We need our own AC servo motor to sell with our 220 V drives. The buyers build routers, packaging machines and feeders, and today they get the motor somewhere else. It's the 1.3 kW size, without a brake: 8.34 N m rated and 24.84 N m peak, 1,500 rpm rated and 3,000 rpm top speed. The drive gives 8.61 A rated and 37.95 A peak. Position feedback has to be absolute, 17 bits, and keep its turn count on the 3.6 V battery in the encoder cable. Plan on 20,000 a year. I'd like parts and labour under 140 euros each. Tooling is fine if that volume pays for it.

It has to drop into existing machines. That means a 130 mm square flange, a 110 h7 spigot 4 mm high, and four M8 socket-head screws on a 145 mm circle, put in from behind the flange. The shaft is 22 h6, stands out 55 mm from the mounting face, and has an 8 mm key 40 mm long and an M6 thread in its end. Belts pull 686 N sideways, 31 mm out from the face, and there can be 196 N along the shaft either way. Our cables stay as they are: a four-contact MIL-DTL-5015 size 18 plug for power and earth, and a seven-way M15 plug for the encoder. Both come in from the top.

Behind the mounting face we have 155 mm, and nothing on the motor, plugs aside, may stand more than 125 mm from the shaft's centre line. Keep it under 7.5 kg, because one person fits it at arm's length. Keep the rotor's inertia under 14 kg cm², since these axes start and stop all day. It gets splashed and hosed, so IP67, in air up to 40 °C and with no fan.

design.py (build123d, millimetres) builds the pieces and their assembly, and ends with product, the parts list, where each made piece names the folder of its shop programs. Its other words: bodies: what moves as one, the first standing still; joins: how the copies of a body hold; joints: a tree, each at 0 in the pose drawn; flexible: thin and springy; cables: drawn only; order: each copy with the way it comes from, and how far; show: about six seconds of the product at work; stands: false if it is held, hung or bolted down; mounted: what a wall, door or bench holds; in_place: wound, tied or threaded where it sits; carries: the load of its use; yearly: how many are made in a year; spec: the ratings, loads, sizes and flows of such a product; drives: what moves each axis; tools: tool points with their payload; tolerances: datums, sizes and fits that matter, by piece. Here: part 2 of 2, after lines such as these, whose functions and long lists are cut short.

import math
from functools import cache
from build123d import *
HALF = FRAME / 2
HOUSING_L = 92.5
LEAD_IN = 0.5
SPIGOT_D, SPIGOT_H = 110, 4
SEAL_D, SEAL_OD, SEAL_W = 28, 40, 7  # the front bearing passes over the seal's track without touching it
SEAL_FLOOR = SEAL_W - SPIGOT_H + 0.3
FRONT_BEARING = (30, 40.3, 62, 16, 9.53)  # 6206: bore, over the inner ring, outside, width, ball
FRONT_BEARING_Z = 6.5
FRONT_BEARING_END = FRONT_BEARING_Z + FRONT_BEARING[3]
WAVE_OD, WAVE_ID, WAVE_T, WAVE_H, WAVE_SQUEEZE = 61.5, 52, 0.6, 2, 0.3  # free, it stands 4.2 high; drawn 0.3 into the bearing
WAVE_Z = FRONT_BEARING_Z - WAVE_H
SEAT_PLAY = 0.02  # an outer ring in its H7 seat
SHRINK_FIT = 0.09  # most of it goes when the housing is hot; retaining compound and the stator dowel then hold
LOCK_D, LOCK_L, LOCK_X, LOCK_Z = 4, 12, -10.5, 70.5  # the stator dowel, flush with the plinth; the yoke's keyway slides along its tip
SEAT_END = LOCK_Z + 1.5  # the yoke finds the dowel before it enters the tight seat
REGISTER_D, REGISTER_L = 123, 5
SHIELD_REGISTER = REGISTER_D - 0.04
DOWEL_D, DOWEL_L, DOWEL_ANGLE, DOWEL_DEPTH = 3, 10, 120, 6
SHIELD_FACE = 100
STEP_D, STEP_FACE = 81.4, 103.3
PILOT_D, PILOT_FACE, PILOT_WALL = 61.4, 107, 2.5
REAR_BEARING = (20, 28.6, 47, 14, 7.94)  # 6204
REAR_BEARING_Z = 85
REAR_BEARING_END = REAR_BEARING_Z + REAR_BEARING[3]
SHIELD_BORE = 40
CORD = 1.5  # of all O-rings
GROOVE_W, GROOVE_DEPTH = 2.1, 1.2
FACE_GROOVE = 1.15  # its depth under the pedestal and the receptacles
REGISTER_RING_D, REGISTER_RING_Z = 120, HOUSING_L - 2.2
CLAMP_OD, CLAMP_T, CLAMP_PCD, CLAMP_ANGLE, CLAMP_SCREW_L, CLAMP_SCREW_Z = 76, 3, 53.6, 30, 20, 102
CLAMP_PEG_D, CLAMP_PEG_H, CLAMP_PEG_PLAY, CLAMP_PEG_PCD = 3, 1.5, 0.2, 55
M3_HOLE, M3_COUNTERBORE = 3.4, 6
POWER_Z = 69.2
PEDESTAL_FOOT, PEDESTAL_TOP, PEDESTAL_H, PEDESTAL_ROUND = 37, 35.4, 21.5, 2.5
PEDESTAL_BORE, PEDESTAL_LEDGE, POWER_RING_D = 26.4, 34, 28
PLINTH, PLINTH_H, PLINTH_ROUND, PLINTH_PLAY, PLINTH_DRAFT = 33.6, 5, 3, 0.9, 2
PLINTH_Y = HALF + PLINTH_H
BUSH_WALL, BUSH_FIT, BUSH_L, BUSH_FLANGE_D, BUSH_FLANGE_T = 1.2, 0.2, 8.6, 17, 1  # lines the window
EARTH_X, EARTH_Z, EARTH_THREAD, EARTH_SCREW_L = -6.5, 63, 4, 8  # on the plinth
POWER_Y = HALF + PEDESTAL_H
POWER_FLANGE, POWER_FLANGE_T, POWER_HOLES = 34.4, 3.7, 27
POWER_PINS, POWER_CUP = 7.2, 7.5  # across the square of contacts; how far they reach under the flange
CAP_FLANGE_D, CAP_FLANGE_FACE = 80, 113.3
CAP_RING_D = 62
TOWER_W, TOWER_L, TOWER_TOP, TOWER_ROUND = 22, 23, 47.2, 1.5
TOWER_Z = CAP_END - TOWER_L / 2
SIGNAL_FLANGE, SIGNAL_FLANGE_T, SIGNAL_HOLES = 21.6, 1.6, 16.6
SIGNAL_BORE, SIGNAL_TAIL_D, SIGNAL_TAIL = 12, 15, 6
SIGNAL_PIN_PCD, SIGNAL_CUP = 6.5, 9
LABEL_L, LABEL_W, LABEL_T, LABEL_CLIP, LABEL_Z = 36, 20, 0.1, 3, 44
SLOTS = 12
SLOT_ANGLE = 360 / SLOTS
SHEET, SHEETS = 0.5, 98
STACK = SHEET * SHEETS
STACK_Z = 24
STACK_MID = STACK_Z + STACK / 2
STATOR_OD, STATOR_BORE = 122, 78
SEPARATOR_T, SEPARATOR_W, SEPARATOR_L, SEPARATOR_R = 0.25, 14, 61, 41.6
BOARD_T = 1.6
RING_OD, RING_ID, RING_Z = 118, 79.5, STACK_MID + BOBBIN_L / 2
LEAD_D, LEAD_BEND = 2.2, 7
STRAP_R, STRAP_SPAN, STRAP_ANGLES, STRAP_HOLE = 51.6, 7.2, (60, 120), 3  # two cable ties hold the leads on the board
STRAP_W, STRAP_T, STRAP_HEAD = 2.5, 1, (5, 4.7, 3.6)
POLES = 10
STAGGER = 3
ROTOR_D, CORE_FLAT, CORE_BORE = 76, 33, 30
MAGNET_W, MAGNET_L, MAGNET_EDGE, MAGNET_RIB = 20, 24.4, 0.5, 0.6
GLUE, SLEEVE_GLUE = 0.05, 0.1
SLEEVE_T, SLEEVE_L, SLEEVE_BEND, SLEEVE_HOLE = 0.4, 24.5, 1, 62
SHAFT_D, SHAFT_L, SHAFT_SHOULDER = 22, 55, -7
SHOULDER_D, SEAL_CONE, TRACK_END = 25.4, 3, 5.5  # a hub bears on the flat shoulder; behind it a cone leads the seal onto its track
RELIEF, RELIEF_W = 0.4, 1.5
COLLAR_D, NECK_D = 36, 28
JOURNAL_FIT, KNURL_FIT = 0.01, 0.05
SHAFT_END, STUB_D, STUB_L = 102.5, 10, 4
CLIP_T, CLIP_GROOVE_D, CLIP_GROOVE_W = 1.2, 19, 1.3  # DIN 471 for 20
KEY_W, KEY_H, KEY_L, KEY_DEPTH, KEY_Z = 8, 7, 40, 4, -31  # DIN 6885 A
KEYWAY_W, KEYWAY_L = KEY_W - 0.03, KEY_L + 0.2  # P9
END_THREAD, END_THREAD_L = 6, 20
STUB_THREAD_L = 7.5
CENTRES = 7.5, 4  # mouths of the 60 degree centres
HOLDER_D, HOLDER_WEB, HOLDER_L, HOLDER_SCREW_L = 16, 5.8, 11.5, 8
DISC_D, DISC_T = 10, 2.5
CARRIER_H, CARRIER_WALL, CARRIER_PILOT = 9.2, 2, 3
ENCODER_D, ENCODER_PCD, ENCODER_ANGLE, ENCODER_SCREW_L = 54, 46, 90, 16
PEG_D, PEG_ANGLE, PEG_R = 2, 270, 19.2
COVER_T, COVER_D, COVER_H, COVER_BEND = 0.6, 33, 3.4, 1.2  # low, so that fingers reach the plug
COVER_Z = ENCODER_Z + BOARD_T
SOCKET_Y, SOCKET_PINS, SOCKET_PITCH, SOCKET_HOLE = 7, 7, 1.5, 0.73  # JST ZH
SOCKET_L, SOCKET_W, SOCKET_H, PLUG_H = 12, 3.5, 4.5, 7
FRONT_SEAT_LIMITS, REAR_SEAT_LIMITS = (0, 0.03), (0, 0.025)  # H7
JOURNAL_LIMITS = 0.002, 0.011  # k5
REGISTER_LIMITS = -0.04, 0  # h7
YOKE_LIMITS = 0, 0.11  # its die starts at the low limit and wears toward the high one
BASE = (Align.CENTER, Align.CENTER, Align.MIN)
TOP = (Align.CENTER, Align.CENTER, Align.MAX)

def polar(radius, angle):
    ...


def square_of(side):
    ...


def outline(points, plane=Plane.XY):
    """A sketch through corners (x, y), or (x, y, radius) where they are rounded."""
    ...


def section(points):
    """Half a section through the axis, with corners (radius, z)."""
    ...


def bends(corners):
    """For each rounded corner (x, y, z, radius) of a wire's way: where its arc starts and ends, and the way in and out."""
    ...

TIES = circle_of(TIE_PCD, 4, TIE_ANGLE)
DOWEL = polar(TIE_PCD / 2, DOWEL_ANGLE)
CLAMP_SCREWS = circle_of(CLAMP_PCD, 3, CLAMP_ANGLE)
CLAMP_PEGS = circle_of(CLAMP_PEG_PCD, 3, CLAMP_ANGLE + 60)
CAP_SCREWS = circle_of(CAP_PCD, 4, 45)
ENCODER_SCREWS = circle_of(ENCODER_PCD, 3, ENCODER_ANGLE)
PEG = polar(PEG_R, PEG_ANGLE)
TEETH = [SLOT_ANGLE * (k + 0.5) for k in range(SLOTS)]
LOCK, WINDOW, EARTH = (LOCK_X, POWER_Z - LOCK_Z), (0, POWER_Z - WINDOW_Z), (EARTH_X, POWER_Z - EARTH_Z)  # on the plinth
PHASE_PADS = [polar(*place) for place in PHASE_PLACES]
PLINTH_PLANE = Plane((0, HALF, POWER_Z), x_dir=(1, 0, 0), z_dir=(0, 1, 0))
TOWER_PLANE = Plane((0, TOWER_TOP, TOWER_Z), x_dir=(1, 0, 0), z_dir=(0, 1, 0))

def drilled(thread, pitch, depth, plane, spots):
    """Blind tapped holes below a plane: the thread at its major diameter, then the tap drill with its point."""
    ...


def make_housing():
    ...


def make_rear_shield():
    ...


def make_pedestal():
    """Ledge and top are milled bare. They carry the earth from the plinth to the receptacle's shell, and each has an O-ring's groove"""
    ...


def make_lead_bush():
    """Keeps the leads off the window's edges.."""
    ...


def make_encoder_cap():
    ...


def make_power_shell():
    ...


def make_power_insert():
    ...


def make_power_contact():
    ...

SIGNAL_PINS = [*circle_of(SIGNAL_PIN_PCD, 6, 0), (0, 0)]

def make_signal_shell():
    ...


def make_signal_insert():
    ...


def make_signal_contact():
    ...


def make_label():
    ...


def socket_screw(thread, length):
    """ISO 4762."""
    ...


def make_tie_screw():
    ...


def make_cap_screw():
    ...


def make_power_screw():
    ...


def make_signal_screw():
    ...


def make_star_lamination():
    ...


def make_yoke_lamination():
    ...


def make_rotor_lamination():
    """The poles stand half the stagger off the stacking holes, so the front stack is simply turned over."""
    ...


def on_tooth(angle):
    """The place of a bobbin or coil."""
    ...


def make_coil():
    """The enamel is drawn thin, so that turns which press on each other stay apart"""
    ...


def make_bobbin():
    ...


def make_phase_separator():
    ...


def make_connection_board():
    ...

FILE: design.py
def make_cable_tie():
    """Drawn tight round the leads and the board, with its tail cut off."""
    inside, high = STRAP_SPAN - STRAP_T, BOARD_T + LEAD_D
    with BuildPart() as tie:
        with BuildSketch(Plane.XZ):
            with Locations((0, high / 2)):
                RectangleRounded(inside + 2 * STRAP_T, high + 2 * STRAP_T, STRAP_T + 0.3)
                RectangleRounded(inside, high, 0.3, mode=Mode.SUBTRACT)
        extrude(amount=STRAP_W / 2, both=True)
        with BuildSketch(Plane.XY.offset(high)):
            with Locations((-STRAP_SPAN / 2, 0)):
                RectangleRounded(*STRAP_HEAD[:2], 1)
        extrude(amount=STRAP_HEAD[2])
    return tie.part


def shaft_corners(stock=0):
    """The turned outline from the output end to the encoder end; stock lies on the seats that are ground."""
    end, front, rear = SHAFT_D / 2 + stock, (FRONT_BEARING[0] + JOURNAL_FIT) / 2 + stock, (REAR_BEARING[0] + JOURNAL_FIT) / 2 + stock
    track, collar, core, neck, stub = SEAL_D / 2 + stock, COLLAR_D / 2, (CORE_BORE + KNURL_FIT) / 2, NECK_D / 2, STUB_D / 2 - 0.01
    return [
        (end - 1, -SHAFT_L), (end, 1 - SHAFT_L), (end, SHAFT_SHOULDER), (SHOULDER_D / 2, SHAFT_SHOULDER), (track, SHAFT_SHOULDER + SEAL_CONE * (1 + stock)), (track, TRACK_END),
        (front - LEAD_IN, TRACK_END), (front, TRACK_END + LEAD_IN), (front, FRONT_BEARING_END), (collar, FRONT_BEARING_END),
        (collar, STACK_Z), (core, STACK_Z), (core, STACK_Z + STACK + 0.5), (neck, STACK_Z + STACK + 3), (neck, REAR_BEARING_Z), (rear, REAR_BEARING_Z), (rear, SHAFT_END - LEAD_IN),
        (rear - LEAD_IN, SHAFT_END), (stub, SHAFT_END), (stub, SHAFT_END + STUB_L - LEAD_IN), (stub - LEAD_IN, SHAFT_END + STUB_L)]


# Reliefs at the shoulders, and the circlip's groove: diameter, start, width
SHAFT_GROOVES = [
    (SHAFT_D - RELIEF, SHAFT_SHOULDER - RELIEF_W, RELIEF_W), (SEAL_D - RELIEF, TRACK_END - RELIEF_W, RELIEF_W), (FRONT_BEARING[0] - RELIEF, FRONT_BEARING_END - RELIEF_W, RELIEF_W),
    (REAR_BEARING[0] - RELIEF, REAR_BEARING_Z, RELIEF_W), (CLIP_GROOVE_D, REAR_BEARING_END, CLIP_GROOVE_W)]


def make_shaft():
    with BuildPart() as shaft:
        revolve(section([(0, -SHAFT_L), *shaft_corners(), (0, SHAFT_END + STUB_L)]), Axis.Z)
        for root, start, width in SHAFT_GROOVES:
            with BuildSketch(Plane.XY.offset(start)):
                Circle(COLLAR_D)
                Circle(root / 2, mode=Mode.SUBTRACT)
            extrude(amount=width, mode=Mode.SUBTRACT)
        with BuildSketch(Plane((0, SHAFT_D / 2 - KEY_DEPTH, KEY_Z), x_dir=(0, 0, 1), z_dir=(0, 1, 0))):
            SlotOverall(KEYWAY_L, KEYWAY_W)
        extrude(amount=KEY_H, mode=Mode.SUBTRACT)
        add(drilled(END_THREAD, 1, END_THREAD_L, Plane((0, 0, -SHAFT_L), z_dir=(0, 0, -1)), [(0, 0)]), mode=Mode.SUBTRACT)
        add(drilled(3, 0.5, STUB_THREAD_L, Plane.XY.offset(SHAFT_END + STUB_L), [(0, 0)]), mode=Mode.SUBTRACT)
        for z, way, mouth in ((-SHAFT_L, 1, CENTRES[0]), (SHAFT_END + STUB_L, -1, CENTRES[1])):
            revolve(section([(0, z), (mouth / 2, z), (0, z + way * mouth / 2 / math.tan(math.radians(30)))]), Axis.Z, mode=Mode.SUBTRACT)
    return shaft.part


def make_rotor_magnet():
    """Flat on the core and round toward the gap, so thinner at its edges."""
    with BuildPart() as magnet:
        with BuildSketch():
            with Locations((-CORE_FLAT - GLUE, 0)):
                Circle(ROTOR_D / 2)
            Rectangle(ROTOR_D, MAGNET_W, align=(Align.MIN, Align.CENTER), mode=Mode.INTERSECT)
        extrude(amount=MAGNET_L)
        chamfer(magnet.edges().filter_by(GeomType.CIRCLE), MAGNET_EDGE)
    return magnet.part


def cup_corners(bore, thickness, bend, height, hole):
    """A drawn cup, its floor on z = 0 and its mouth up."""
    return [(hole / 2, 0), (bore / 2 + thickness, 0, bend + thickness), (bore / 2 + thickness, height), (bore / 2, height), (bore / 2, thickness, bend), (hole / 2, thickness)]


def make_magnet_sleeve():
    with BuildPart() as sleeve:
        revolve(section(cup_corners(ROTOR_D + 2 * SLEEVE_GLUE, SLEEVE_T, SLEEVE_BEND, SLEEVE_L, SLEEVE_HOLE)), Axis.Z)
    return sleeve.part


def make_bearing_clamp():
    """Three half-sheared pegs place it on the shield's hub. It reaches out to the connection board, and so keeps the leads off the rotor."""
    with BuildPart() as clamp:
        Cylinder(CLAMP_OD / 2, CLAMP_T, align=BASE)
        Hole(SHIELD_BORE / 2)
        with Locations(*CLAMP_SCREWS):
            Hole(1.5)
        with Locations(*CLAMP_PEGS):
            Cylinder(CLAMP_PEG_D / 2, CLAMP_PEG_H, align=BASE, mode=Mode.SUBTRACT)
            with Locations((0, 0, CLAMP_T)):
                Cylinder(CLAMP_PEG_D / 2, CLAMP_PEG_H, align=BASE)
    return clamp.part


# The encoder
def holder_bore():
    return [((STUB_D + 0.02) / 2 + 0.3, 0), ((STUB_D + 0.02) / 2, 0.3), ((STUB_D + 0.02) / 2, STUB_L + 0.2), (M3_HOLE / 2, STUB_L + 0.2), (M3_HOLE / 2, HOLDER_WEB), (M3_COUNTERBORE / 2, HOLDER_WEB),
            (M3_COUNTERBORE / 2, HOLDER_L - DISC_T), (DISC_D / 2 + 0.03, HOLDER_L - DISC_T), (DISC_D / 2 + 0.03, HOLDER_L - 0.3), (DISC_D / 2 + 0.33, HOLDER_L)]


def make_magnet_holder():
    with BuildPart() as holder:
        revolve(section([*holder_bore(), (HOLDER_D / 2 - LEAD_IN, HOLDER_L), (HOLDER_D / 2, HOLDER_L - LEAD_IN), (HOLDER_D / 2, LEAD_IN), (HOLDER_D / 2 - LEAD_IN, 0)]), Axis.Z)
    return holder.part


def make_encoder_carrier():
    """A ring that centres in the shield's bore, with three posts under the board and a peg that clocks it."""
    pilot, inside = SHIELD_BORE / 2 - 0.1, SHIELD_BORE / 2 - CARRIER_WALL
    with BuildPart() as carrier:
        revolve(section([
            (inside, -CARRIER_PILOT), (pilot - LEAD_IN, -CARRIER_PILOT), (pilot - 0.03, LEAD_IN - CARRIER_PILOT), (pilot, 0), (ENCODER_D / 2, 0), (ENCODER_D / 2 - 0.05, CARRIER_WALL),
            (pilot + 0.6, CARRIER_WALL, 0.5), (pilot + 0.4, CARRIER_H), (inside - 0.2, CARRIER_H)]), Axis.Z)
        with Locations(*ENCODER_SCREWS):
            Cone(3.6, 3.4, CARRIER_H, align=BASE)
            Cone(M3_HOLE / 2 + 0.1, M3_HOLE / 2 - 0.05, CARRIER_H, align=BASE, mode=Mode.SUBTRACT)
        with Locations((*PEG, CARRIER_H)):
            Cone(PEG_D / 2, PEG_D / 2 - 0.1, BOARD_T - 0.2, align=BASE)
    return carrier.part


SOCKET_SPOTS = [((k - (SOCKET_PINS - 1) / 2) * SOCKET_PITCH, SOCKET_Y) for k in range(SOCKET_PINS)]


def make_encoder_board():
    """Its parts lie on top, which is turned toward the magnet."""
    with BuildPart() as board:
        Cylinder(ENCODER_D / 2, BOARD_T, align=BASE)
        with Locations(*ENCODER_SCREWS):
            Hole(1.6)
        with Locations(PEG):
            Hole(PEG_D / 2 + 0.05)
        with Locations(*SOCKET_SPOTS):
            Hole(SOCKET_HOLE / 2)
    return board.part


COVER_WINDOW = [(a * (SOCKET_L / 2 + 1.5), SOCKET_Y + b * (SOCKET_W / 2 + 1.2), 1) for a, b in ((1, 1), (-1, 1), (-1, -1), (1, -1))]


def cover_corners(rim):
    wall = COVER_D / 2
    return [(0, COVER_H), (wall, COVER_H, COVER_BEND), (wall, 0, COVER_BEND + COVER_T), (rim, 0), (rim, COVER_T), (wall + COVER_T, COVER_T, COVER_BEND),
            (wall + COVER_T, COVER_H + COVER_T, COVER_BEND + COVER_T), (0, COVER_H + COVER_T)]


def make_magnetic_shield():
    with BuildPart() as cover:
        revolve(section(cover_corners(ENCODER_D / 2)), Axis.Z)
        with Locations(*ENCODER_SCREWS):
            Hole(M3_HOLE / 2)
        extrude(outline(COVER_WINDOW), amount=COVER_H + COVER_T, mode=Mode.SUBTRACT)
    return cover.part


def make_harness_socket():
    with BuildPart() as socket:
        Box(SOCKET_L, SOCKET_W, SOCKET_H, align=BASE)
        with Locations((0, 0, 1)):
            Box(SOCKET_L - 1, SOCKET_W - 1, SOCKET_H, align=BASE, mode=Mode.SUBTRACT)
            with Locations((SOCKET_L / 4, SOCKET_W / 2)):  # slot for the plug's key
                Box(1.2, 2, SOCKET_H, align=BASE, mode=Mode.SUBTRACT)
        with Locations(*[(x, 0) for x, _ in SOCKET_SPOTS]):
            Cylinder(0.25, BOARD_T + 0.8, align=TOP)
    return socket.part


def make_harness_plug():
    with BuildPart() as plug:
        Box(SOCKET_L - 1, SOCKET_W - 1, PLUG_H - 1, align=BASE)
        with Locations((SOCKET_L / 4, SOCKET_W / 2 - 0.4)):
            Box(1, 0.8, PLUG_H - 1, align=BASE)
        with Locations((0, 0, PLUG_H - 1)):
            Box(SOCKET_L, SOCKET_W - 1, 1, align=TOP)
    return plug.part


def make_encoder_magnet():
    with BuildPart() as magnet:
        Cylinder(DISC_D / 2, DISC_T, align=BASE)
        chamfer(magnet.edges().filter_by(GeomType.CIRCLE), 0.2)
    return magnet.part


# Standard parts
def inner_ring(bore, shoulder, outside, width, ball):
    with BuildPart() as ring:
        Cylinder(shoulder / 2, width, align=BASE)
        Hole(bore / 2)
        chamfer(ring.edges().filter_by(GeomType.CIRCLE), 0.6)
        with Locations((0, 0, width / 2)):
            Torus((bore + outside) / 4, ball / 2 + 0.02, mode=Mode.SUBTRACT)
    return ring.part


def outer_ring(bore, shoulder, outside, width, ball):
    lip, race, rim = shoulder / 2 + 0.3, (bore + outside - shoulder) / 2, outside / 2
    with BuildPart() as ring:
        revolve(section([
            (lip, 0.4), (race, 0.4), (race, 0), (rim - 0.6, 0), (rim, 0.6), (rim, width - 0.6), (rim - 0.6, width), (race, width), (race, width - 0.4), (lip, width - 0.4),
            (lip, width - 1.6), (race, width - 1.6), (race, 1.6), (lip, 1.6)]), Axis.Z)
        with Locations((0, 0, width / 2)):  # the row of balls between the two seals
            Torus((bore + outside) / 4, ball / 2)
    return ring.part


def make_front_inner_ring():
    return inner_ring(*FRONT_BEARING)


def make_front_outer_ring():
    return outer_ring(*FRONT_BEARING)


def make_rear_inner_ring():
    return inner_ring(*REAR_BEARING)


def make_rear_outer_ring():
    return outer_ring(*REAR_BEARING)


def make_shaft_seal():
    """DIN 3760 AS, with its dust lip at z = 0. It is fitted with its sprung lip outward, toward the oil or water."""
    shaft, room = SEAL_D / 2, (SEAL_OD - SEAL_D) / 2
    case = [(0.93, 0), (1, 0.1), (1, 0.9), (0.93, 1), (0.76, 1), (0.72, 0.95), (0.72, 0.28)]
    lips = [(0.3, 0.28), (0.25, 0.42), (0.3, 0.56), (0.41, 0.66), (0.3, 0.76), (0.36, 0.8), (0.36, 0.88), (0.3, 0.95), (0.23, 0.95), (0, 0.72), (0.205, 0.28), (0.21, 0.18), (0, 0.1), (0, 0.04), (0.22, 0)]
    with BuildPart() as seal:
        revolve(section([*[(shaft + a * room, b * SEAL_W) for a, b in case], *[(shaft + a * SEAL_W, b * SEAL_W) for a, b in lips]]), Axis.Z)
    return seal.part


def make_wave_washer():
    wave, turns = (WAVE_H + WAVE_SQUEEZE - WAVE_T) / 2, [math.radians(10 * k) for k in range(36)]
    rims = [Edge.make_spline([(d / 2 * math.cos(a), d / 2 * math.sin(a), wave + wave * math.cos(3 * a)) for a in turns], periodic=True) for d in (WAVE_ID, WAVE_OD)]
    with BuildPart() as washer:
        extrude(Face.make_surface_from_curves(*rims), amount=WAVE_T, dir=(0, 0, 1))
    return washer.part


def make_circlip():
    inner = CLIP_GROOVE_D / 2
    with BuildPart() as clip:
        with BuildSketch():
            with Locations((0, 0.5)):
                Circle(inner + 2.1)
            with Locations((0, -0.6 * inner)):
                Rectangle(11.6, inner, align=(Align.CENTER, Align.MAX))
            Circle(inner + 4, mode=Mode.INTERSECT)
            Circle(inner, mode=Mode.SUBTRACT)
            Rectangle(3.6, 2 * inner, align=(Align.CENTER, Align.MAX), mode=Mode.SUBTRACT)
            with Locations((-3.8, -inner - 1.4), (3.8, -inner - 1.4)):
                Circle(1, mode=Mode.SUBTRACT)
        extrude(amount=CLIP_T)
    return clip.part


def make_key():
    with BuildPart() as key:
        with BuildSketch():
            SlotOverall(KEY_L, KEY_W)
        extrude(amount=KEY_H)
        chamfer(key.faces().filter_by(Plane.XY).edges(), 0.3)
    return key.part


def o_ring(bore):
    with BuildPart() as ring:
        Torus((bore + CORD) / 2, CORD / 2)
    return ring.part


def make_register_o_ring():
    return o_ring(REGISTER_RING_D)


def make_cap_o_ring():
    return o_ring(CAP_RING_D)


def make_power_o_ring():
    return o_ring(POWER_RING_D)


def make_signal_o_ring():
    return o_ring(SIGNAL_TAIL_D)


def dowel(diameter, length):
    """ISO 2338."""
    with BuildPart() as pin:
        Cylinder(diameter / 2, length, align=BASE)
        chamfer(pin.edges().filter_by(GeomType.CIRCLE), 0.1 * diameter)
    return pin.part


def make_shield_dowel():
    return dowel(DOWEL_D, DOWEL_L)


def make_stator_dowel():
    return dowel(LOCK_D, LOCK_L)


LUG_T, LUG_RING, LUG_REACH, LUG_TUBE, LUG_TUBE_L = 0.8, 6.6, 11, 3.4, 4.8
LUG_AXIS = LUG_TUBE / 2 + 0.1
LOCK_WASHER_OD, LOCK_WASHER_T, LOCK_WASHER_W = 7.6, 0.9, 1.5


def make_earth_lug():
    with BuildPart() as lug:
        with BuildSketch():
            Circle(LUG_RING / 2)
            Rectangle(LUG_REACH, LUG_TUBE - LUG_T, align=(Align.MIN, Align.CENTER))
            Circle(2.15, mode=Mode.SUBTRACT)
        extrude(amount=LUG_T)
        with BuildSketch(Plane.YZ.offset(LUG_REACH)):
            with Locations((0, LUG_AXIS)):
                Circle(LUG_TUBE / 2)
                Circle(LUG_TUBE / 2 - LUG_T, mode=Mode.SUBTRACT)
        extrude(amount=-LUG_TUBE_L)
    return lug.part


def make_lock_washer():
    """DIN 127 B, pressed flat."""
    with BuildPart() as washer:
        Cylinder(LOCK_WASHER_OD / 2, LOCK_WASHER_T, align=BASE)
        Hole(LOCK_WASHER_OD / 2 - LOCK_WASHER_W)
        with Locations(Location((LOCK_WASHER_OD / 2, 0, LOCK_WASHER_T / 2), (30, 0, 0))):
            Box(LOCK_WASHER_OD / 2, 0.3, 4 * LOCK_WASHER_T, mode=Mode.SUBTRACT)
    return washer.part


def make_earth_screw():
    """ISO 7380."""
    shank, tip = EARTH_THREAD / 2, 0.1 * EARTH_THREAD
    with BuildPart() as screw:
        with BuildSketch(Plane.XZ):
            with BuildLine():
                Polyline((1.55, 2.2), (0, 2.2), (0, -EARTH_SCREW_L), (shank - tip, -EARTH_SCREW_L), (shank, tip - EARTH_SCREW_L), (shank, 0), (3.8, 0), (3.8, 0.3))
                RadiusArc((1.55, 2.2), (3.8, 0.3), 4.4)
            make_face()
        revolve(axis=Axis.Z)
        with BuildSketch(Plane.XY.offset(2.2)):
            RegularPolygon(1.25, 6, major_radius=False)
        extrude(amount=-1.4, mode=Mode.SUBTRACT)
    return screw.part


def make_clamp_screw():
    return socket_screw(3, CLAMP_SCREW_L)


def make_holder_screw():
    return socket_screw(3, HOLDER_SCREW_L)


def make_encoder_screw():
    return socket_screw(3, ENCODER_SCREW_L)


# Places
MOTOR = Plane((0, 0, HALF), x_dir=(0, 1, 0), z_dir=(1, 0, 0)).location
OVER = Rot(180, 0, 0)
ON_PLINTH = MOTOR * PLINTH_PLANE.location
PLINTH_TOP = ON_PLINTH * Pos(0, 0, PLINTH_H)
POWER = ON_PLINTH * Pos(0, 0, PEDESTAL_H)
SIGNAL = MOTOR * TOWER_PLANE.location
LAYERS = [STACK_Z + k * SHEET for k in range(SHEETS)]
POLE_ANGLES = [360 * k / POLES for k in range(POLES)]


def at(z, x=0, y=0):
    return MOTOR * Pos(x, y, z)


if __name__ == "__main__":
    star, yoke, core, magnet, sleeve = make_star_lamination(), make_yoke_lamination(), make_rotor_lamination(), make_rotor_magnet(), make_magnet_sleeve()
    bobbin, coil, separator, cable_tie, power_o_ring = make_bobbin(), make_coil(), make_phase_separator(), make_cable_tie(), make_power_o_ring()
    power_contact, signal_contact = make_power_contact(), make_signal_contact()
    tie_screw, cap_screw, clamp_screw, encoder_screw = make_tie_screw(), make_cap_screw(), make_clamp_screw(), make_encoder_screw()
    power_screw, signal_screw = make_power_screw(), make_signal_screw()
    assembly = Compound(children=[
        MOTOR * make_housing(),  # Housing-1
        MOTOR * make_rear_shield(),  # Rear shield-1
        at(REGISTER_RING_Z) * make_register_o_ring(),  # Register O-ring-1
        at(HOUSING_L - DOWEL_DEPTH, *DOWEL) * make_shield_dowel(),  # Shield dowel-1
        PLINTH_TOP * Pos(*LOCK, -LOCK_L) * make_stator_dowel(),  # Stator dowel-1
        *[at(SHIELD_FACE, *spot) * tie_screw for spot in TIES],  # Tie screw
        Location((LABEL_Z, -HALF, HALF), (90, 0, 0)) * make_label(),  # Label-1
        *[at(z) * yoke for z in LAYERS],  # Yoke lamination
        *[at(z + SHEET) * OVER * star for z in LAYERS],  # Star lamination
        *[MOTOR * on_tooth(angle) * bobbin for angle in TEETH],  # Bobbin
        *[MOTOR * on_tooth(angle) * coil for angle in TEETH],  # Coil
        *[MOTOR * Rot(0, 0, k * SLOT_ANGLE) * Location((SEPARATOR_R, SEPARATOR_T / 2, STACK_MID), (90, 0, 0)) * separator for k in range(SLOTS)],  # Phase separator
        at(RING_Z) * make_connection_board(),  # Connection board-1
        *[at(RING_Z) * Rot(0, 0, angle) * Pos(STRAP_R, 0) * cable_tie for angle in STRAP_ANGLES],  # Cable tie
        MOTOR * make_shaft(),  # Shaft-1
        MOTOR * Plane((0, SHAFT_D / 2 - KEY_DEPTH, KEY_Z), x_dir=(0, 0, 1), z_dir=(0, 1, 0)).location * make_key(),  # Key-1
        *[at(z + SHEET) * OVER * core for z in LAYERS[:SHEETS // 2]],  # Rotor lamination
        *[at(z) * core for z in LAYERS[SHEETS // 2:]],  # Rotor lamination
        *[at(STACK_MID - MAGNET_L) * Rot(0, 0, angle - STAGGER / 2) * Pos(CORE_FLAT + GLUE, 0) * magnet for angle in POLE_ANGLES],  # Rotor magnet
        *[at(STACK_MID) * Rot(0, 0, angle + STAGGER / 2) * Pos(CORE_FLAT + GLUE, 0) * magnet for angle in POLE_ANGLES],  # Rotor magnet
        at(STACK_Z - SLEEVE_T) * sleeve,  # Magnet sleeve-1
        at(STACK_Z + STACK + SLEEVE_T) * OVER * sleeve,  # Magnet sleeve-2
        at(FRONT_BEARING_Z) * make_front_inner_ring(),  # Front inner ring-1
        at(FRONT_BEARING_Z) * make_front_outer_ring(),  # Front outer ring-1
        at(WAVE_Z) * make_wave_washer(),  # Wave washer-1
        at(SEAL_FLOOR) * OVER * make_shaft_seal(),  # Shaft seal-1
        at(REAR_BEARING_Z) * make_rear_inner_ring(),  # Rear inner ring-1
        at(REAR_BEARING_Z) * make_rear_outer_ring(),  # Rear outer ring-1
        at(REAR_BEARING_END) * make_circlip(),  # Circlip-1
        at(REAR_BEARING_Z - CLAMP_T) * make_bearing_clamp(),  # Bearing clamp-1
        *[at(CLAMP_SCREW_Z, *spot) * clamp_screw for spot in CLAMP_SCREWS],  # Clamp screw
        PLINTH_TOP * Pos(WINDOW) * make_lead_bush(),  # Lead bush-1
        PLINTH_TOP * Pos(EARTH) * make_earth_lug(),  # Earth lug-1
        PLINTH_TOP * Pos(*EARTH, LUG_T) * make_lock_washer(),  # Lock washer-1
        PLINTH_TOP * Pos(*EARTH, LUG_T + LOCK_WASHER_T) * make_earth_screw(),  # Earth screw-1
        PLINTH_TOP * Pos(0, 0, FACE_GROOVE / 2) * power_o_ring,  # Power O-ring-1
        ON_PLINTH * make_pedestal(),  # Pedestal-1
        POWER * Pos(0, 0, -FACE_GROOVE / 2) * power_o_ring,  # Power O-ring-2
        POWER * make_power_shell(),  # Power shell-1
        POWER * make_power_insert(),  # Power insert-1
        *[POWER * Pos(spot) * power_contact for spot in square_of(POWER_PINS)],  # Power contact
        *[POWER * Pos(*spot, POWER_FLANGE_T) * power_screw for spot in square_of(POWER_HOLES)],  # Power screw
        at(SHAFT_END) * make_magnet_holder(),  # Magnet holder-1
        at(SHAFT_END + HOLDER_WEB) * make_holder_screw(),  # Holder screw-1
        at(SHAFT_END + HOLDER_L - DISC_T) * make_encoder_magnet(),  # Encoder magnet-1
        at(PILOT_FACE) * make_encoder_carrier(),  # Encoder carrier-1
        at(COVER_Z) * Rot(0, 180, 0) * make_encoder_board(),  # Encoder board-1
        at(COVER_Z, 0, SOCKET_Y) * make_harness_socket(),  # Harness socket-1
        at(COVER_Z + 1, 0, SOCKET_Y) * make_harness_plug(),  # Harness plug-1
        at(COVER_Z) * make_magnetic_shield(),  # Magnetic shield-1
        *[at(COVER_Z + COVER_T, *spot) * encoder_screw for spot in ENCODER_SCREWS],  # Encoder screw
        at(STEP_FACE + GROOVE_DEPTH / 2) * make_cap_o_ring(),  # Cap O-ring-1
        MOTOR * make_encoder_cap(),  # Encoder cap-1
        *[at(CAP_FLANGE_FACE, *spot) * cap_screw for spot in CAP_SCREWS],  # Cap screw
        SIGNAL * Pos(0, 0, -FACE_GROOVE / 2) * make_signal_o_ring(),  # Signal O-ring-1
        SIGNAL * make_signal_shell(),  # Signal shell-1
        SIGNAL * make_signal_insert(),  # Signal insert-1
        *[SIGNAL * Pos(spot) * signal_contact for spot in SIGNAL_PINS],  # Signal contact
        *[SIGNAL * Pos(*spot, SIGNAL_FLANGE_T) * signal_screw for spot in square_of(SIGNAL_HOLES)],  # Signal screw
    ])


def world(x, y, z):
    return [z, x, y + HALF]


def lead(d, finish, corners):
    """A wire along straights and arcs, from its corners beside the shaft's axis."""
    marks = [(Vector(corners[0]), None)]
    for start, end, way_in, way_out in bends(corners):
        if (start - marks[-1][0]).length > d / 4 or len(marks) == 1:
            marks.append((start, way_in))
        marks.append((end, way_out))
    marks = [(marks[0][0], marks[1][1]), *marks[1:], (Vector(corners[-1]), marks[-1][1])]
    return {"d": d, "finish": finish, "through": [["frame", [round(v, 2) for v in world(*spot)], [round(v, 3) for v in (way.Z, way.X, way.Y)]] for spot, way in marks]}


def power_lead(finish, start, run, rise, side, back):
    """From its pad or lug along these corners, and from the height of rise straight up into its contact."""
    x, z = side * POWER_PINS / 2, POWER_Z + back * POWER_PINS / 2
    return lead(LEAD_D, finish, [start, *[(*corner, LEAD_BEND) for corner in (*run, (x, rise, z))], (x, POWER_Y - POWER_CUP + 3, z)])


def phase_lead(finish, pad, lands, notch, window, *contact):
    """Out of its pad in a bow, along the board under a cable tie, and through the notch and the lead bush."""
    lies = RING_TOP + LEAD_D / 2
    return power_lead(finish, (*pad, RING_TOP), [(*pad, lies + 2 * LEAD_BEND), (*lands, lies), (*notch, lies), window], *contact)


def earth_lead():
    """Once round the inside of the pedestal, so that the receptacle can be held aside while the lug is screwed down."""
    lug, lies = PLINTH_Y + LUG_AXIS, PLINTH_Y + BUSH_FLANGE_T + LEAD_D / 2 + 0.1
    return power_lead("green plastic", (EARTH_X + LUG_REACH, lug, EARTH_Z), [(16, lug, EARTH_Z), (8.6, lies, 78), (-POWER_PINS / 2, lies, 83.5)], lies, -1, -1)


def signal_wire(finish, socket, pin):
    """From the harness plug down the cap in a loop, and up the tower into its contact. The loop lets the cap come off far enough to reach the plug."""
    top, z = COVER_Z + PLUG_H, TOWER_Z - pin[1]
    near, far = top + WIRE_R + 0.2, top + 3 * WIRE_R + 0.4
    loop = [(*socket, near), (socket[0], -WIRE_LOOP, near), (socket[0], -WIRE_LOOP, far), (socket[0], 18, far), (pin[0], 33, z)]
    return lead(WIRE_D, finish, [(*socket, top), *[(*corner, WIRE_R) for corner in loop], (pin[0], TOWER_TOP - SIGNAL_CUP + 2, z)])


def copies(piece, count, first=1):
    return [f"{piece}-{k}" for k in range(first, first + count)]


def made(piece, material, finish, **more):
    return {piece: {"folder": piece.lower().replace(" ", "_"), "material": material, "finish": finish, **more}}


def fit(diameter, z, size):
    return {"at": [diameter / 2, 0, z], "size": size}


def standard_fit(diameter, drawn_over, z, limits):
    """A seat that is drawn off its standard size, and held to that size's limits."""
    return fit(diameter + drawn_over, z, [round(limit - drawn_over, 3) for limit in limits])


def put(names, way, travel):
    return {"put": names if isinstance(names, list) else [names], "from": list(way), "travel": travel}


def stack(name, sheets):
    return {"group": name, "steps": [{"put": sheets[:1]}, *[put(sheet, REAR, 2) for sheet in sheets[1:]]]}


def outward(angle):
    return [0, *polar(1, angle)]


WIRE_D, WIRE_R, WIRE_LOOP, WIRE_COLOURS = 0.9, 3.5, 23, ("red", "black", "blue", "white", "orange", "brown", "grey")
FRONT, REAR, UP, DOWN = (-1, 0, 0), (1, 0, 0), (0, 0, 1), (0, 0, -1)
STARS, YOKES, CORES = (copies(f"{name} lamination", SHEETS) for name in ("Star", "Yoke", "Rotor"))
HALF_CORES = CORES[:SHEETS // 2], CORES[SHEETS // 2:]
BOBBINS, COILS, SEPARATORS = (copies(name, SLOTS) for name in ("Bobbin", "Coil", "Phase separator"))
MAGNETS, CABLE_TIES = copies("Rotor magnet", 2 * POLES), copies("Cable tie", len(STRAP_ANGLES))
POWER_UNIT = ["Power shell-1", "Power insert-1", *copies("Power contact", 4)]
SIGNAL_UNIT = ["Signal shell-1", "Signal insert-1", *copies("Signal contact", 7)]
POWER_RECEPTACLE = "sealed flange receptacle MS3102 18-10P, 4 pins, 500 V, 23 A, 41 A peak, IP67, shell plated with conductive black zinc-nickel"
SIGNAL_RECEPTACLE = "sealed flange receptacle M15, 7 pins, 60 V, 3 A, IP67"
FRONT_BEARING_NAME = "deep groove ball bearing 30 x 62 x 16, sealed"  # 6206-2RS
RING_TOP = RING_Z + BOARD_T
ELECTRICAL_STEEL = "electrical steel M400-50A"

product = {
    "name": "AC servo motor, 130 mm flange, 1.3 kW, 220 V, 17-bit absolute encoder",
    "yearly": 20000,
    "pieces": {
        **made("Housing", "aluminium A356", "black paint"),
        **made("Rear shield", "aluminium A380", "black paint"),

        **made("Pedestal", "aluminium A380", "#26272c paint"),
        **made("Encoder cap", "PA6-GF30", "#26272c plastic"),
        **made("Label", "PET", "#34383e plastic"),
        **made("Yoke lamination", ELECTRICAL_STEEL, "steel"),
        **made("Star lamination", ELECTRICAL_STEEL, "steel"),
        **made("Bobbin", "PPS-GF40", "#8a6a45 plastic"),
        **made("Coil", "copper", "copper", flexible=True),  # 5.1 m of soft enamelled wire, class 180, stiff only once it is varnished
        **made("Phase separator", "PET", "white plastic"),  # faced on both sides with aramid paper (NMN), class F; only its film is named
        **made("Connection board", "FR4", "green plastic"),
        **made("Shaft", "steel C45", "bright steel"),
        **made("Rotor lamination", ELECTRICAL_STEEL, "steel"),
        **made("Magnet sleeve", "stainless steel 304", "stainless steel"),
        **made("Bearing clamp", "steel DC01", "zinc steel"),
        **made("Magnet holder", "brass C360", "brass"),
        **made("Encoder carrier", "PBT-GF30", "black plastic"),
        **made("Encoder board", "FR4", "green plastic"),
        **made("Magnetic shield", "steel DC01", "zinc steel"),
        **made("Lead bush", "silicone", "#a8442c rubber"),
        "Rotor magnet": {"bought": "arc magnet NdFeB N48SH 20 x 24.4 x 5, nickel plated", "material": "NdFeB", "finish": "nickel", "grams": 16.5},
        "Encoder magnet": {"bought": "MAGNET 10x2.5", "finish": "nickel"},  # grade SH, for 150 C, magnetised across its diameter
        # Both bearings are 2RS with clearance C3, greased for life.
        "Front inner ring": {"bought": FRONT_BEARING_NAME, "material": "bearing steel 100Cr6", "finish": "bright steel", "grams": 63},
        "Front outer ring": {"bought": FRONT_BEARING_NAME, "material": "bearing steel 100Cr6", "finish": "bright steel", "grams": 137},
        "Rear inner ring": {"bought": "BEARING 6204", "grams": 31},
        "Rear outer ring": {"bought": "BEARING 6204", "grams": 75},
        "Shaft seal": {"bought": "rotary shaft seal 28 x 40 x 7, type AS, FKM", "material": "rubber FKM", "finish": "black rubber", "grams": 9.9},
        "Wave washer": {"bought": "wave spring washer for a bearing, 61.5 x 52 x 0.6, 100 N", "material": "spring steel", "finish": "bright steel", "grams": 4, "flexible": True},
        "Circlip": {"bought": "shaft circlip DIN 471 20 x 1.2, groove 19 x 1.3", "material": "spring steel", "finish": "blackened spring steel", "grams": 1.3, "flexible": True},
        "Key": {"bought": "parallel key DIN6885 A 8 x 7 x 40, steel C45", "material": "steel C45", "finish": "bright steel", "grams": 16.8},
        "Register O-ring": {"bought": "ORING 120x1.5"},
        "Cap O-ring": {"bought": "ORING 62x1.5"},
        "Power O-ring": {"bought": "ORING 28x1.5"},
        "Signal O-ring": {"bought": "ORING 15x1.5"},
        "Cable tie": {"bought": "cable tie 2.5 x 100, heat-resistant nylon 46, 150 C, 80 N", "material": "PA46", "finish": "grey plastic", "grams": 0.1, "flexible": True},
        "Shield dowel": {"bought": "ISO2338 3x10"},
        "Stator dowel": {"bought": "ISO2338 4x12"},
        # The machine screws go in with threadlocker: M6 at 6 N m, power screws at 0.8, clamp and holder screws at 0.5, those on plastics at 0.3.
        # The earth screw goes in dry, at 1.5 N m.
        "Tie screw": {"bought": "ISO4762 M6x20", "finish": "blackened steel"},
        "Cap screw": {"bought": "ISO4762 M3x16", "finish": "blackened steel"},
        "Clamp screw": {"bought": "ISO4762 M3x20"},
        "Holder screw": {"bought": "ISO4762 M3x8", "finish": "stainless steel"},  # A2, which leaves the magnet's field alone
        "Encoder screw": {"bought": "ISO4762 M3x16"},
        "Earth screw": {"bought": "ISO7380 M4x8", "finish": "zinc steel"},
        "Power screw": {"bought": "ISO7045 M3x25", "finish": "blackened steel"},
        "Signal screw": {"bought": "TAPPING 2.5x8", "finish": "blackened steel"},
        "Lock washer": {"bought": "spring lock washer M4, DIN 127 B, 4.1 x 7.6 x 0.9", "material": "zinc steel", "finish": "zinc steel", "grams": 0.19},
        "Earth lug": {"bought": "bare ring terminal 1.5 mm2, M4, narrow", "material": "copper, tinned", "finish": "tin", "grams": 0.5},
        "Power shell": {"bought": POWER_RECEPTACLE, "material": "aluminium", "finish": "black zinc", "grams": 15},
        "Power insert": {"bought": POWER_RECEPTACLE, "material": "PBT-GF30 V0", "finish": "black plastic", "grams": 7},
        "Power contact": {"bought": POWER_RECEPTACLE, "material": "brass", "finish": "silver", "grams": 1.9},
        "Signal shell": {"bought": SIGNAL_RECEPTACLE, "material": "zinc", "finish": "black paint", "grams": 9},
        "Signal insert": {"bought": SIGNAL_RECEPTACLE, "material": "PBT-GF30 V0", "finish": "black plastic", "grams": 0.8},
        "Signal contact": {"bought": SIGNAL_RECEPTACLE, "material": "brass", "finish": "gold", "grams": 0.2},
        "Harness socket": {"bought": "board header of the ZH pattern, 7 pins, 1.5 mm, 1 A, 105 C", "material": "PA66", "finish": "white plastic", "grams": 0.2},
        "Harness plug": {"bought": "keyed crimp plug of the ZH pattern, 7 pins, 1 A, 105 C", "material": "PA66", "finish": "white plastic", "grams": 0.2},
    },
    "tolerances": {
        "Housing": {"features": [
            fit(SPIGOT_D, -SPIGOT_H / 2, "h7"),
            standard_fit(FRONT_BEARING[2], SEAT_PLAY, FRONT_BEARING_Z + FRONT_BEARING[3] / 2, FRONT_SEAT_LIMITS),
            fit(STATOR_OD - SHRINK_FIT, STACK_MID, "H6"),
            fit(REGISTER_D, HOUSING_L - REGISTER_L / 2, "H7")]},
        "Rear shield": {"features": [
            standard_fit(REGISTER_D, SHIELD_REGISTER - REGISTER_D, HOUSING_L - REGISTER_L + 2 * LEAD_IN, REGISTER_LIMITS),
            standard_fit(REAR_BEARING[2], SEAT_PLAY, REAR_BEARING_Z + REAR_BEARING[3] / 2, REAR_SEAT_LIMITS)]},
        "Shaft": {"features": [
            fit(SHAFT_D, KEY_Z, "h6"),
            standard_fit(FRONT_BEARING[0], JOURNAL_FIT, FRONT_BEARING_Z + FRONT_BEARING[3] / 2, JOURNAL_LIMITS),
            standard_fit(REAR_BEARING[0], JOURNAL_FIT, REAR_BEARING_Z + REAR_BEARING[3] / 2, JOURNAL_LIMITS)]},
        "Yoke lamination": {"features": [fit(STATOR_OD, SHEET / 2, list(YOKE_LIMITS))]},
    },
    "bodies": {
        "frame": ["Housing-1"],
        "rotor": ["Shaft-1", "Key-1", *CORES, *MAGNETS, *copies("Magnet sleeve", 2), "Front inner ring-1", "Rear inner ring-1", "Circlip-1", "Magnet holder-1", "Holder screw-1", "Encoder magnet-1"],
    },
    "joins": [
        *[[a, b, "press"] for sheets in (STARS, YOKES, *HALF_CORES) for a, b in zip(sheets, sheets[1:])],  # interlocks
        *[[sheet, "Housing-1", "press"] for sheet, z in zip(YOKES, LAYERS) if z < SEAT_END],  # shrunk in at 150 C, with retaining compound
        *[[a, b, "press"] for a, b in zip(STARS, YOKES)],  # shrunk on at 180 C
        *[[sheet, "Shaft-1", "press"] for sheet in CORES],
        *[[bobbin, STARS[SHEETS // 2], "glue"] for bobbin in BOBBINS],  # dipping varnish, on all the sheets of a tooth; one is named
        *[[a, b, "glue"] for a, b in zip(COILS, BOBBINS)],
        *[[a, b, "glue"] for a, b in zip(SEPARATORS, BOBBINS)],
        *[[bobbin, "Connection board-1", "glue"] for bobbin in BOBBINS],
        *[[coil, "Connection board-1", "solder"] for coil in COILS],
        *[[magnet, CORES[SHEETS // 4 + k // POLES * SHEETS // 2], "glue"] for k, magnet in enumerate(MAGNETS)],  # epoxy, on all the sheets under it; one is named
        *[[magnet, f"Magnet sleeve-{k // POLES + 1}", "glue"] for k, magnet in enumerate(MAGNETS)],
        ["Front inner ring-1", "Shaft-1", "press"],
        ["Rear inner ring-1", "Shaft-1", "press"],
        ["Key-1", "Shaft-1", "press"],
        ["Shaft seal-1", "Housing-1", "press"],
        ["Shield dowel-1", "Housing-1", "press"],
        ["Stator dowel-1", "Housing-1", "press"],
        ["Lead bush-1", "Housing-1", "press"],
        *[[tie, "Connection board-1", "tie"] for tie in CABLE_TIES],
        ["Encoder magnet-1", "Magnet holder-1", "glue"],
        ["Harness socket-1", "Encoder board-1", "solder"],
        ["Harness plug-1", "Harness socket-1", "press"],  # the pair's own friction lock, parted by hand
        ["Label-1", "Housing-1", "glue"],
    ],
    "joints": [{"name": "shaft", "type": "hinge", "on": "frame", "moves": "rotor", "at": world(0, 0, 0), "axis": [1, 0, 0]}],
    # One coil and one magnet are named for all twelve and all twenty
    "drives": [{"joint": "shaft", "by": ["Coil-1", "Rotor magnet-1"], "rated": 8.34, "peak": 24.84, "speed": 18000, "brake": False}],
    "tools": [{"on": "Shaft-1", "at": world(0, 0, KEY_Z), "payload_kg": 70}],  # it carries no tool; this is its rated radial load of 686 N
    # Power: U, V, W from the outside drive, up to 220 V, 8.61 A rated and 37.95 A peak, by the power receptacle and three FEP leads of 1.5 mm2
    #   to the connection board, which joins four coils a phase in a star. Earth: the fourth contact, by a lead of the same size to the lug on the plinth.
    # Encoder: 5 V, 0.1 A from the drive, and 3.6 V from the battery in the outside cable, by the signal receptacle and seven wires to the harness
    #   plug: 5 V, 0 V, data +, data -, battery +, battery -, screen. The board makes its own 3.3 V and reports a low battery.
    # There is no brake, fan, fuse or stop button in the motor. The drive limits current and heating, and has the fuses and the stop's contactor ahead of it.
    # The earth goes from the housing through bare, clamped faces to the shield, to the pedestal, and on to the power shell's plated flange.
    "cables": [
        phase_lead("red plastic", PHASE_PADS[0], (33, 42), (2.4, 51.7), (2.2, 64.8, 75.8), 76, 1, 1),
        phase_lead("white plastic", PHASE_PADS[1], (-34, 44), (-1.8, 52.2), (0.3, 69, 73.2), 78, -1, 1),
        phase_lead("blue plastic", PHASE_PADS[2], (-32, 41.8), (-0.2, 49.4), (0.7, 63.4, 74.6), 76, 1, -1),
        earth_lead(),
        *[signal_wire(f"{colour} plastic", socket, pin) for colour, socket, pin in zip(WIRE_COLOURS, SOCKET_SPOTS, sorted(SIGNAL_PINS))],
    ],
    "order": [
        stack("star", STARS),
        stack("yoke", YOKES),
        *[{"group": f"wound bobbin {k + 1}", "steps": [{"put": [BOBBINS[k]]}, {"put": [COILS[k]], "in_place": "wound"}]} for k in range(SLOTS)],
        {"group": "stator", "steps": [
            {"put": ["@star"]},
            *[put(f"@wound bobbin {k + 1}", outward(angle), 20) for k, angle in enumerate(TEETH)],
            *[put(separator, outward(k * SLOT_ANGLE), 20) for k, separator in enumerate(SEPARATORS)],
            put("@yoke", FRONT, 63),  # hot, it drops over the wedges onto the terminal blocks; an arbor keeps the bore round
            put("Connection board-1", REAR, 6),
        ]},
        stack("front core", HALF_CORES[0]),
        stack("rear core", HALF_CORES[1]),
        {"group": "shield", "steps": [
            {"put": ["Rear shield-1"]},
            put("Register O-ring-1", FRONT, 8),
            put(["Rear inner ring-1", "Rear outer ring-1"], FRONT, 18),
            put("Bearing clamp-1", FRONT, 6),
            put(copies("Clamp screw", 3), REAR, 28),
        ]},
        {"group": "rotor", "steps": [
            {"put": ["Shaft-1"]},
            put("@front core", REAR, 85),
            put("@rear core", REAR, 63),
            put(MAGNETS[:POLES], FRONT, 27),
            put(MAGNETS[POLES:], REAR, 27),
            put("Magnet sleeve-1", FRONT, 106),
            put("Magnet sleeve-2", REAR, 63),  # the poles are then magnetised, north and south by turns, and the rotor is balanced
            put(["Front inner ring-1", "Front outer ring-1"], FRONT, 80),
            put("@shield", REAR, 28),  # pressed by the inner ring, through the shield's bore
            put("Circlip-1", REAR, 10),
        ]},
        {"put": ["Housing-1"]},
        put("Stator dowel-1", UP, 14),
        put("@stator", REAR, 81),  # turned until its keyway drops over the dowel
        put("Lead bush-1", UP, 12),
        {"group": "pedestal", "steps": [{"put": ["Pedestal-1"]}, put("Power O-ring-1", DOWN, 8), put("Power O-ring-2", UP, 4)]},
        put("@pedestal", UP, 8),
        put("Earth lug-1", UP, 20),  # the receptacle comes with its four leads, and is held aside on the earth lead
        put("Lock washer-1", UP, 20),
        put("Earth screw-1", UP, 26),
        put(POWER_UNIT, UP, 12),
        put(copies("Power screw", 4), UP, 30),
        *[{"put": [tie], "in_place": "tied"} for tie in CABLE_TIES],  # the phase leads are drawn through, soldered and tied from the open end
        put("Shield dowel-1", REAR, 10),
        put("Wave washer-1", REAR, 93),
        put("@rotor", REAR, 153),  # a bush in the seal's empty seat guides the shaft before the magnets reach the stator
        put(copies("Tie screw", 4), REAR, 22),
        put("Shaft seal-1", FRONT, 60),
        put("Magnet holder-1", REAR, 8),
        put("Holder screw-1", REAR, 16),
        put("Encoder magnet-1", REAR, 5),
        put("Encoder carrier-1", REAR, 12),
        {"group": "encoder", "steps": [{"put": ["Encoder board-1"]}, put("Harness socket-1", REAR, 5)]},
        put("@encoder", REAR, 5),
        put("Magnetic shield-1", REAR, 8),
        put(copies("Encoder screw", 3), REAR, 24),
        put("Harness plug-1", REAR, 10),  # it hangs on the wires from the cap
        put("Cap O-ring-1", REAR, 24),
        {"group": "cap", "steps": [
            {"put": ["Encoder cap-1"]}, put("Signal O-ring-1", UP, 4), put(SIGNAL_UNIT, UP, 12), put(copies("Signal screw", 4), UP, 10)]},
        put("@cap", REAR, 26),
        put(copies("Cap screw", 4), REAR, 18),
        put("Key-1", UP, 8),
        put("Label-1", (0, -1, 0), 3),
    ],
    "show": [
        {"move": {"shaft": 90}, "seconds": 0.8},
        {"move": {"shaft": -90}, "seconds": 1},
        {"move": {"shaft": 1080}, "seconds": 2.5, "steady": True},
        {"move": {"shaft": 0}, "seconds": 2},
    ],
    "stands": False,
    "mounted": ["Housing-1"],
    "carries": [{"on": ["Shaft-1"], "newtons": 686}],
    "spec": {
        "grams": 6750,
        "volts": 220, "watts": 1300, "ip": 67,
        "mates": [["Housing-1", "PCD 145"]],
        "loads": [{"joint": "shaft", "newton_metres": 24.84}, {"on": "Shaft-1", "newtons": 196, "way": [1, 0, 0], "at": world(0, 0, -SHAFT_L)}],
    },
}
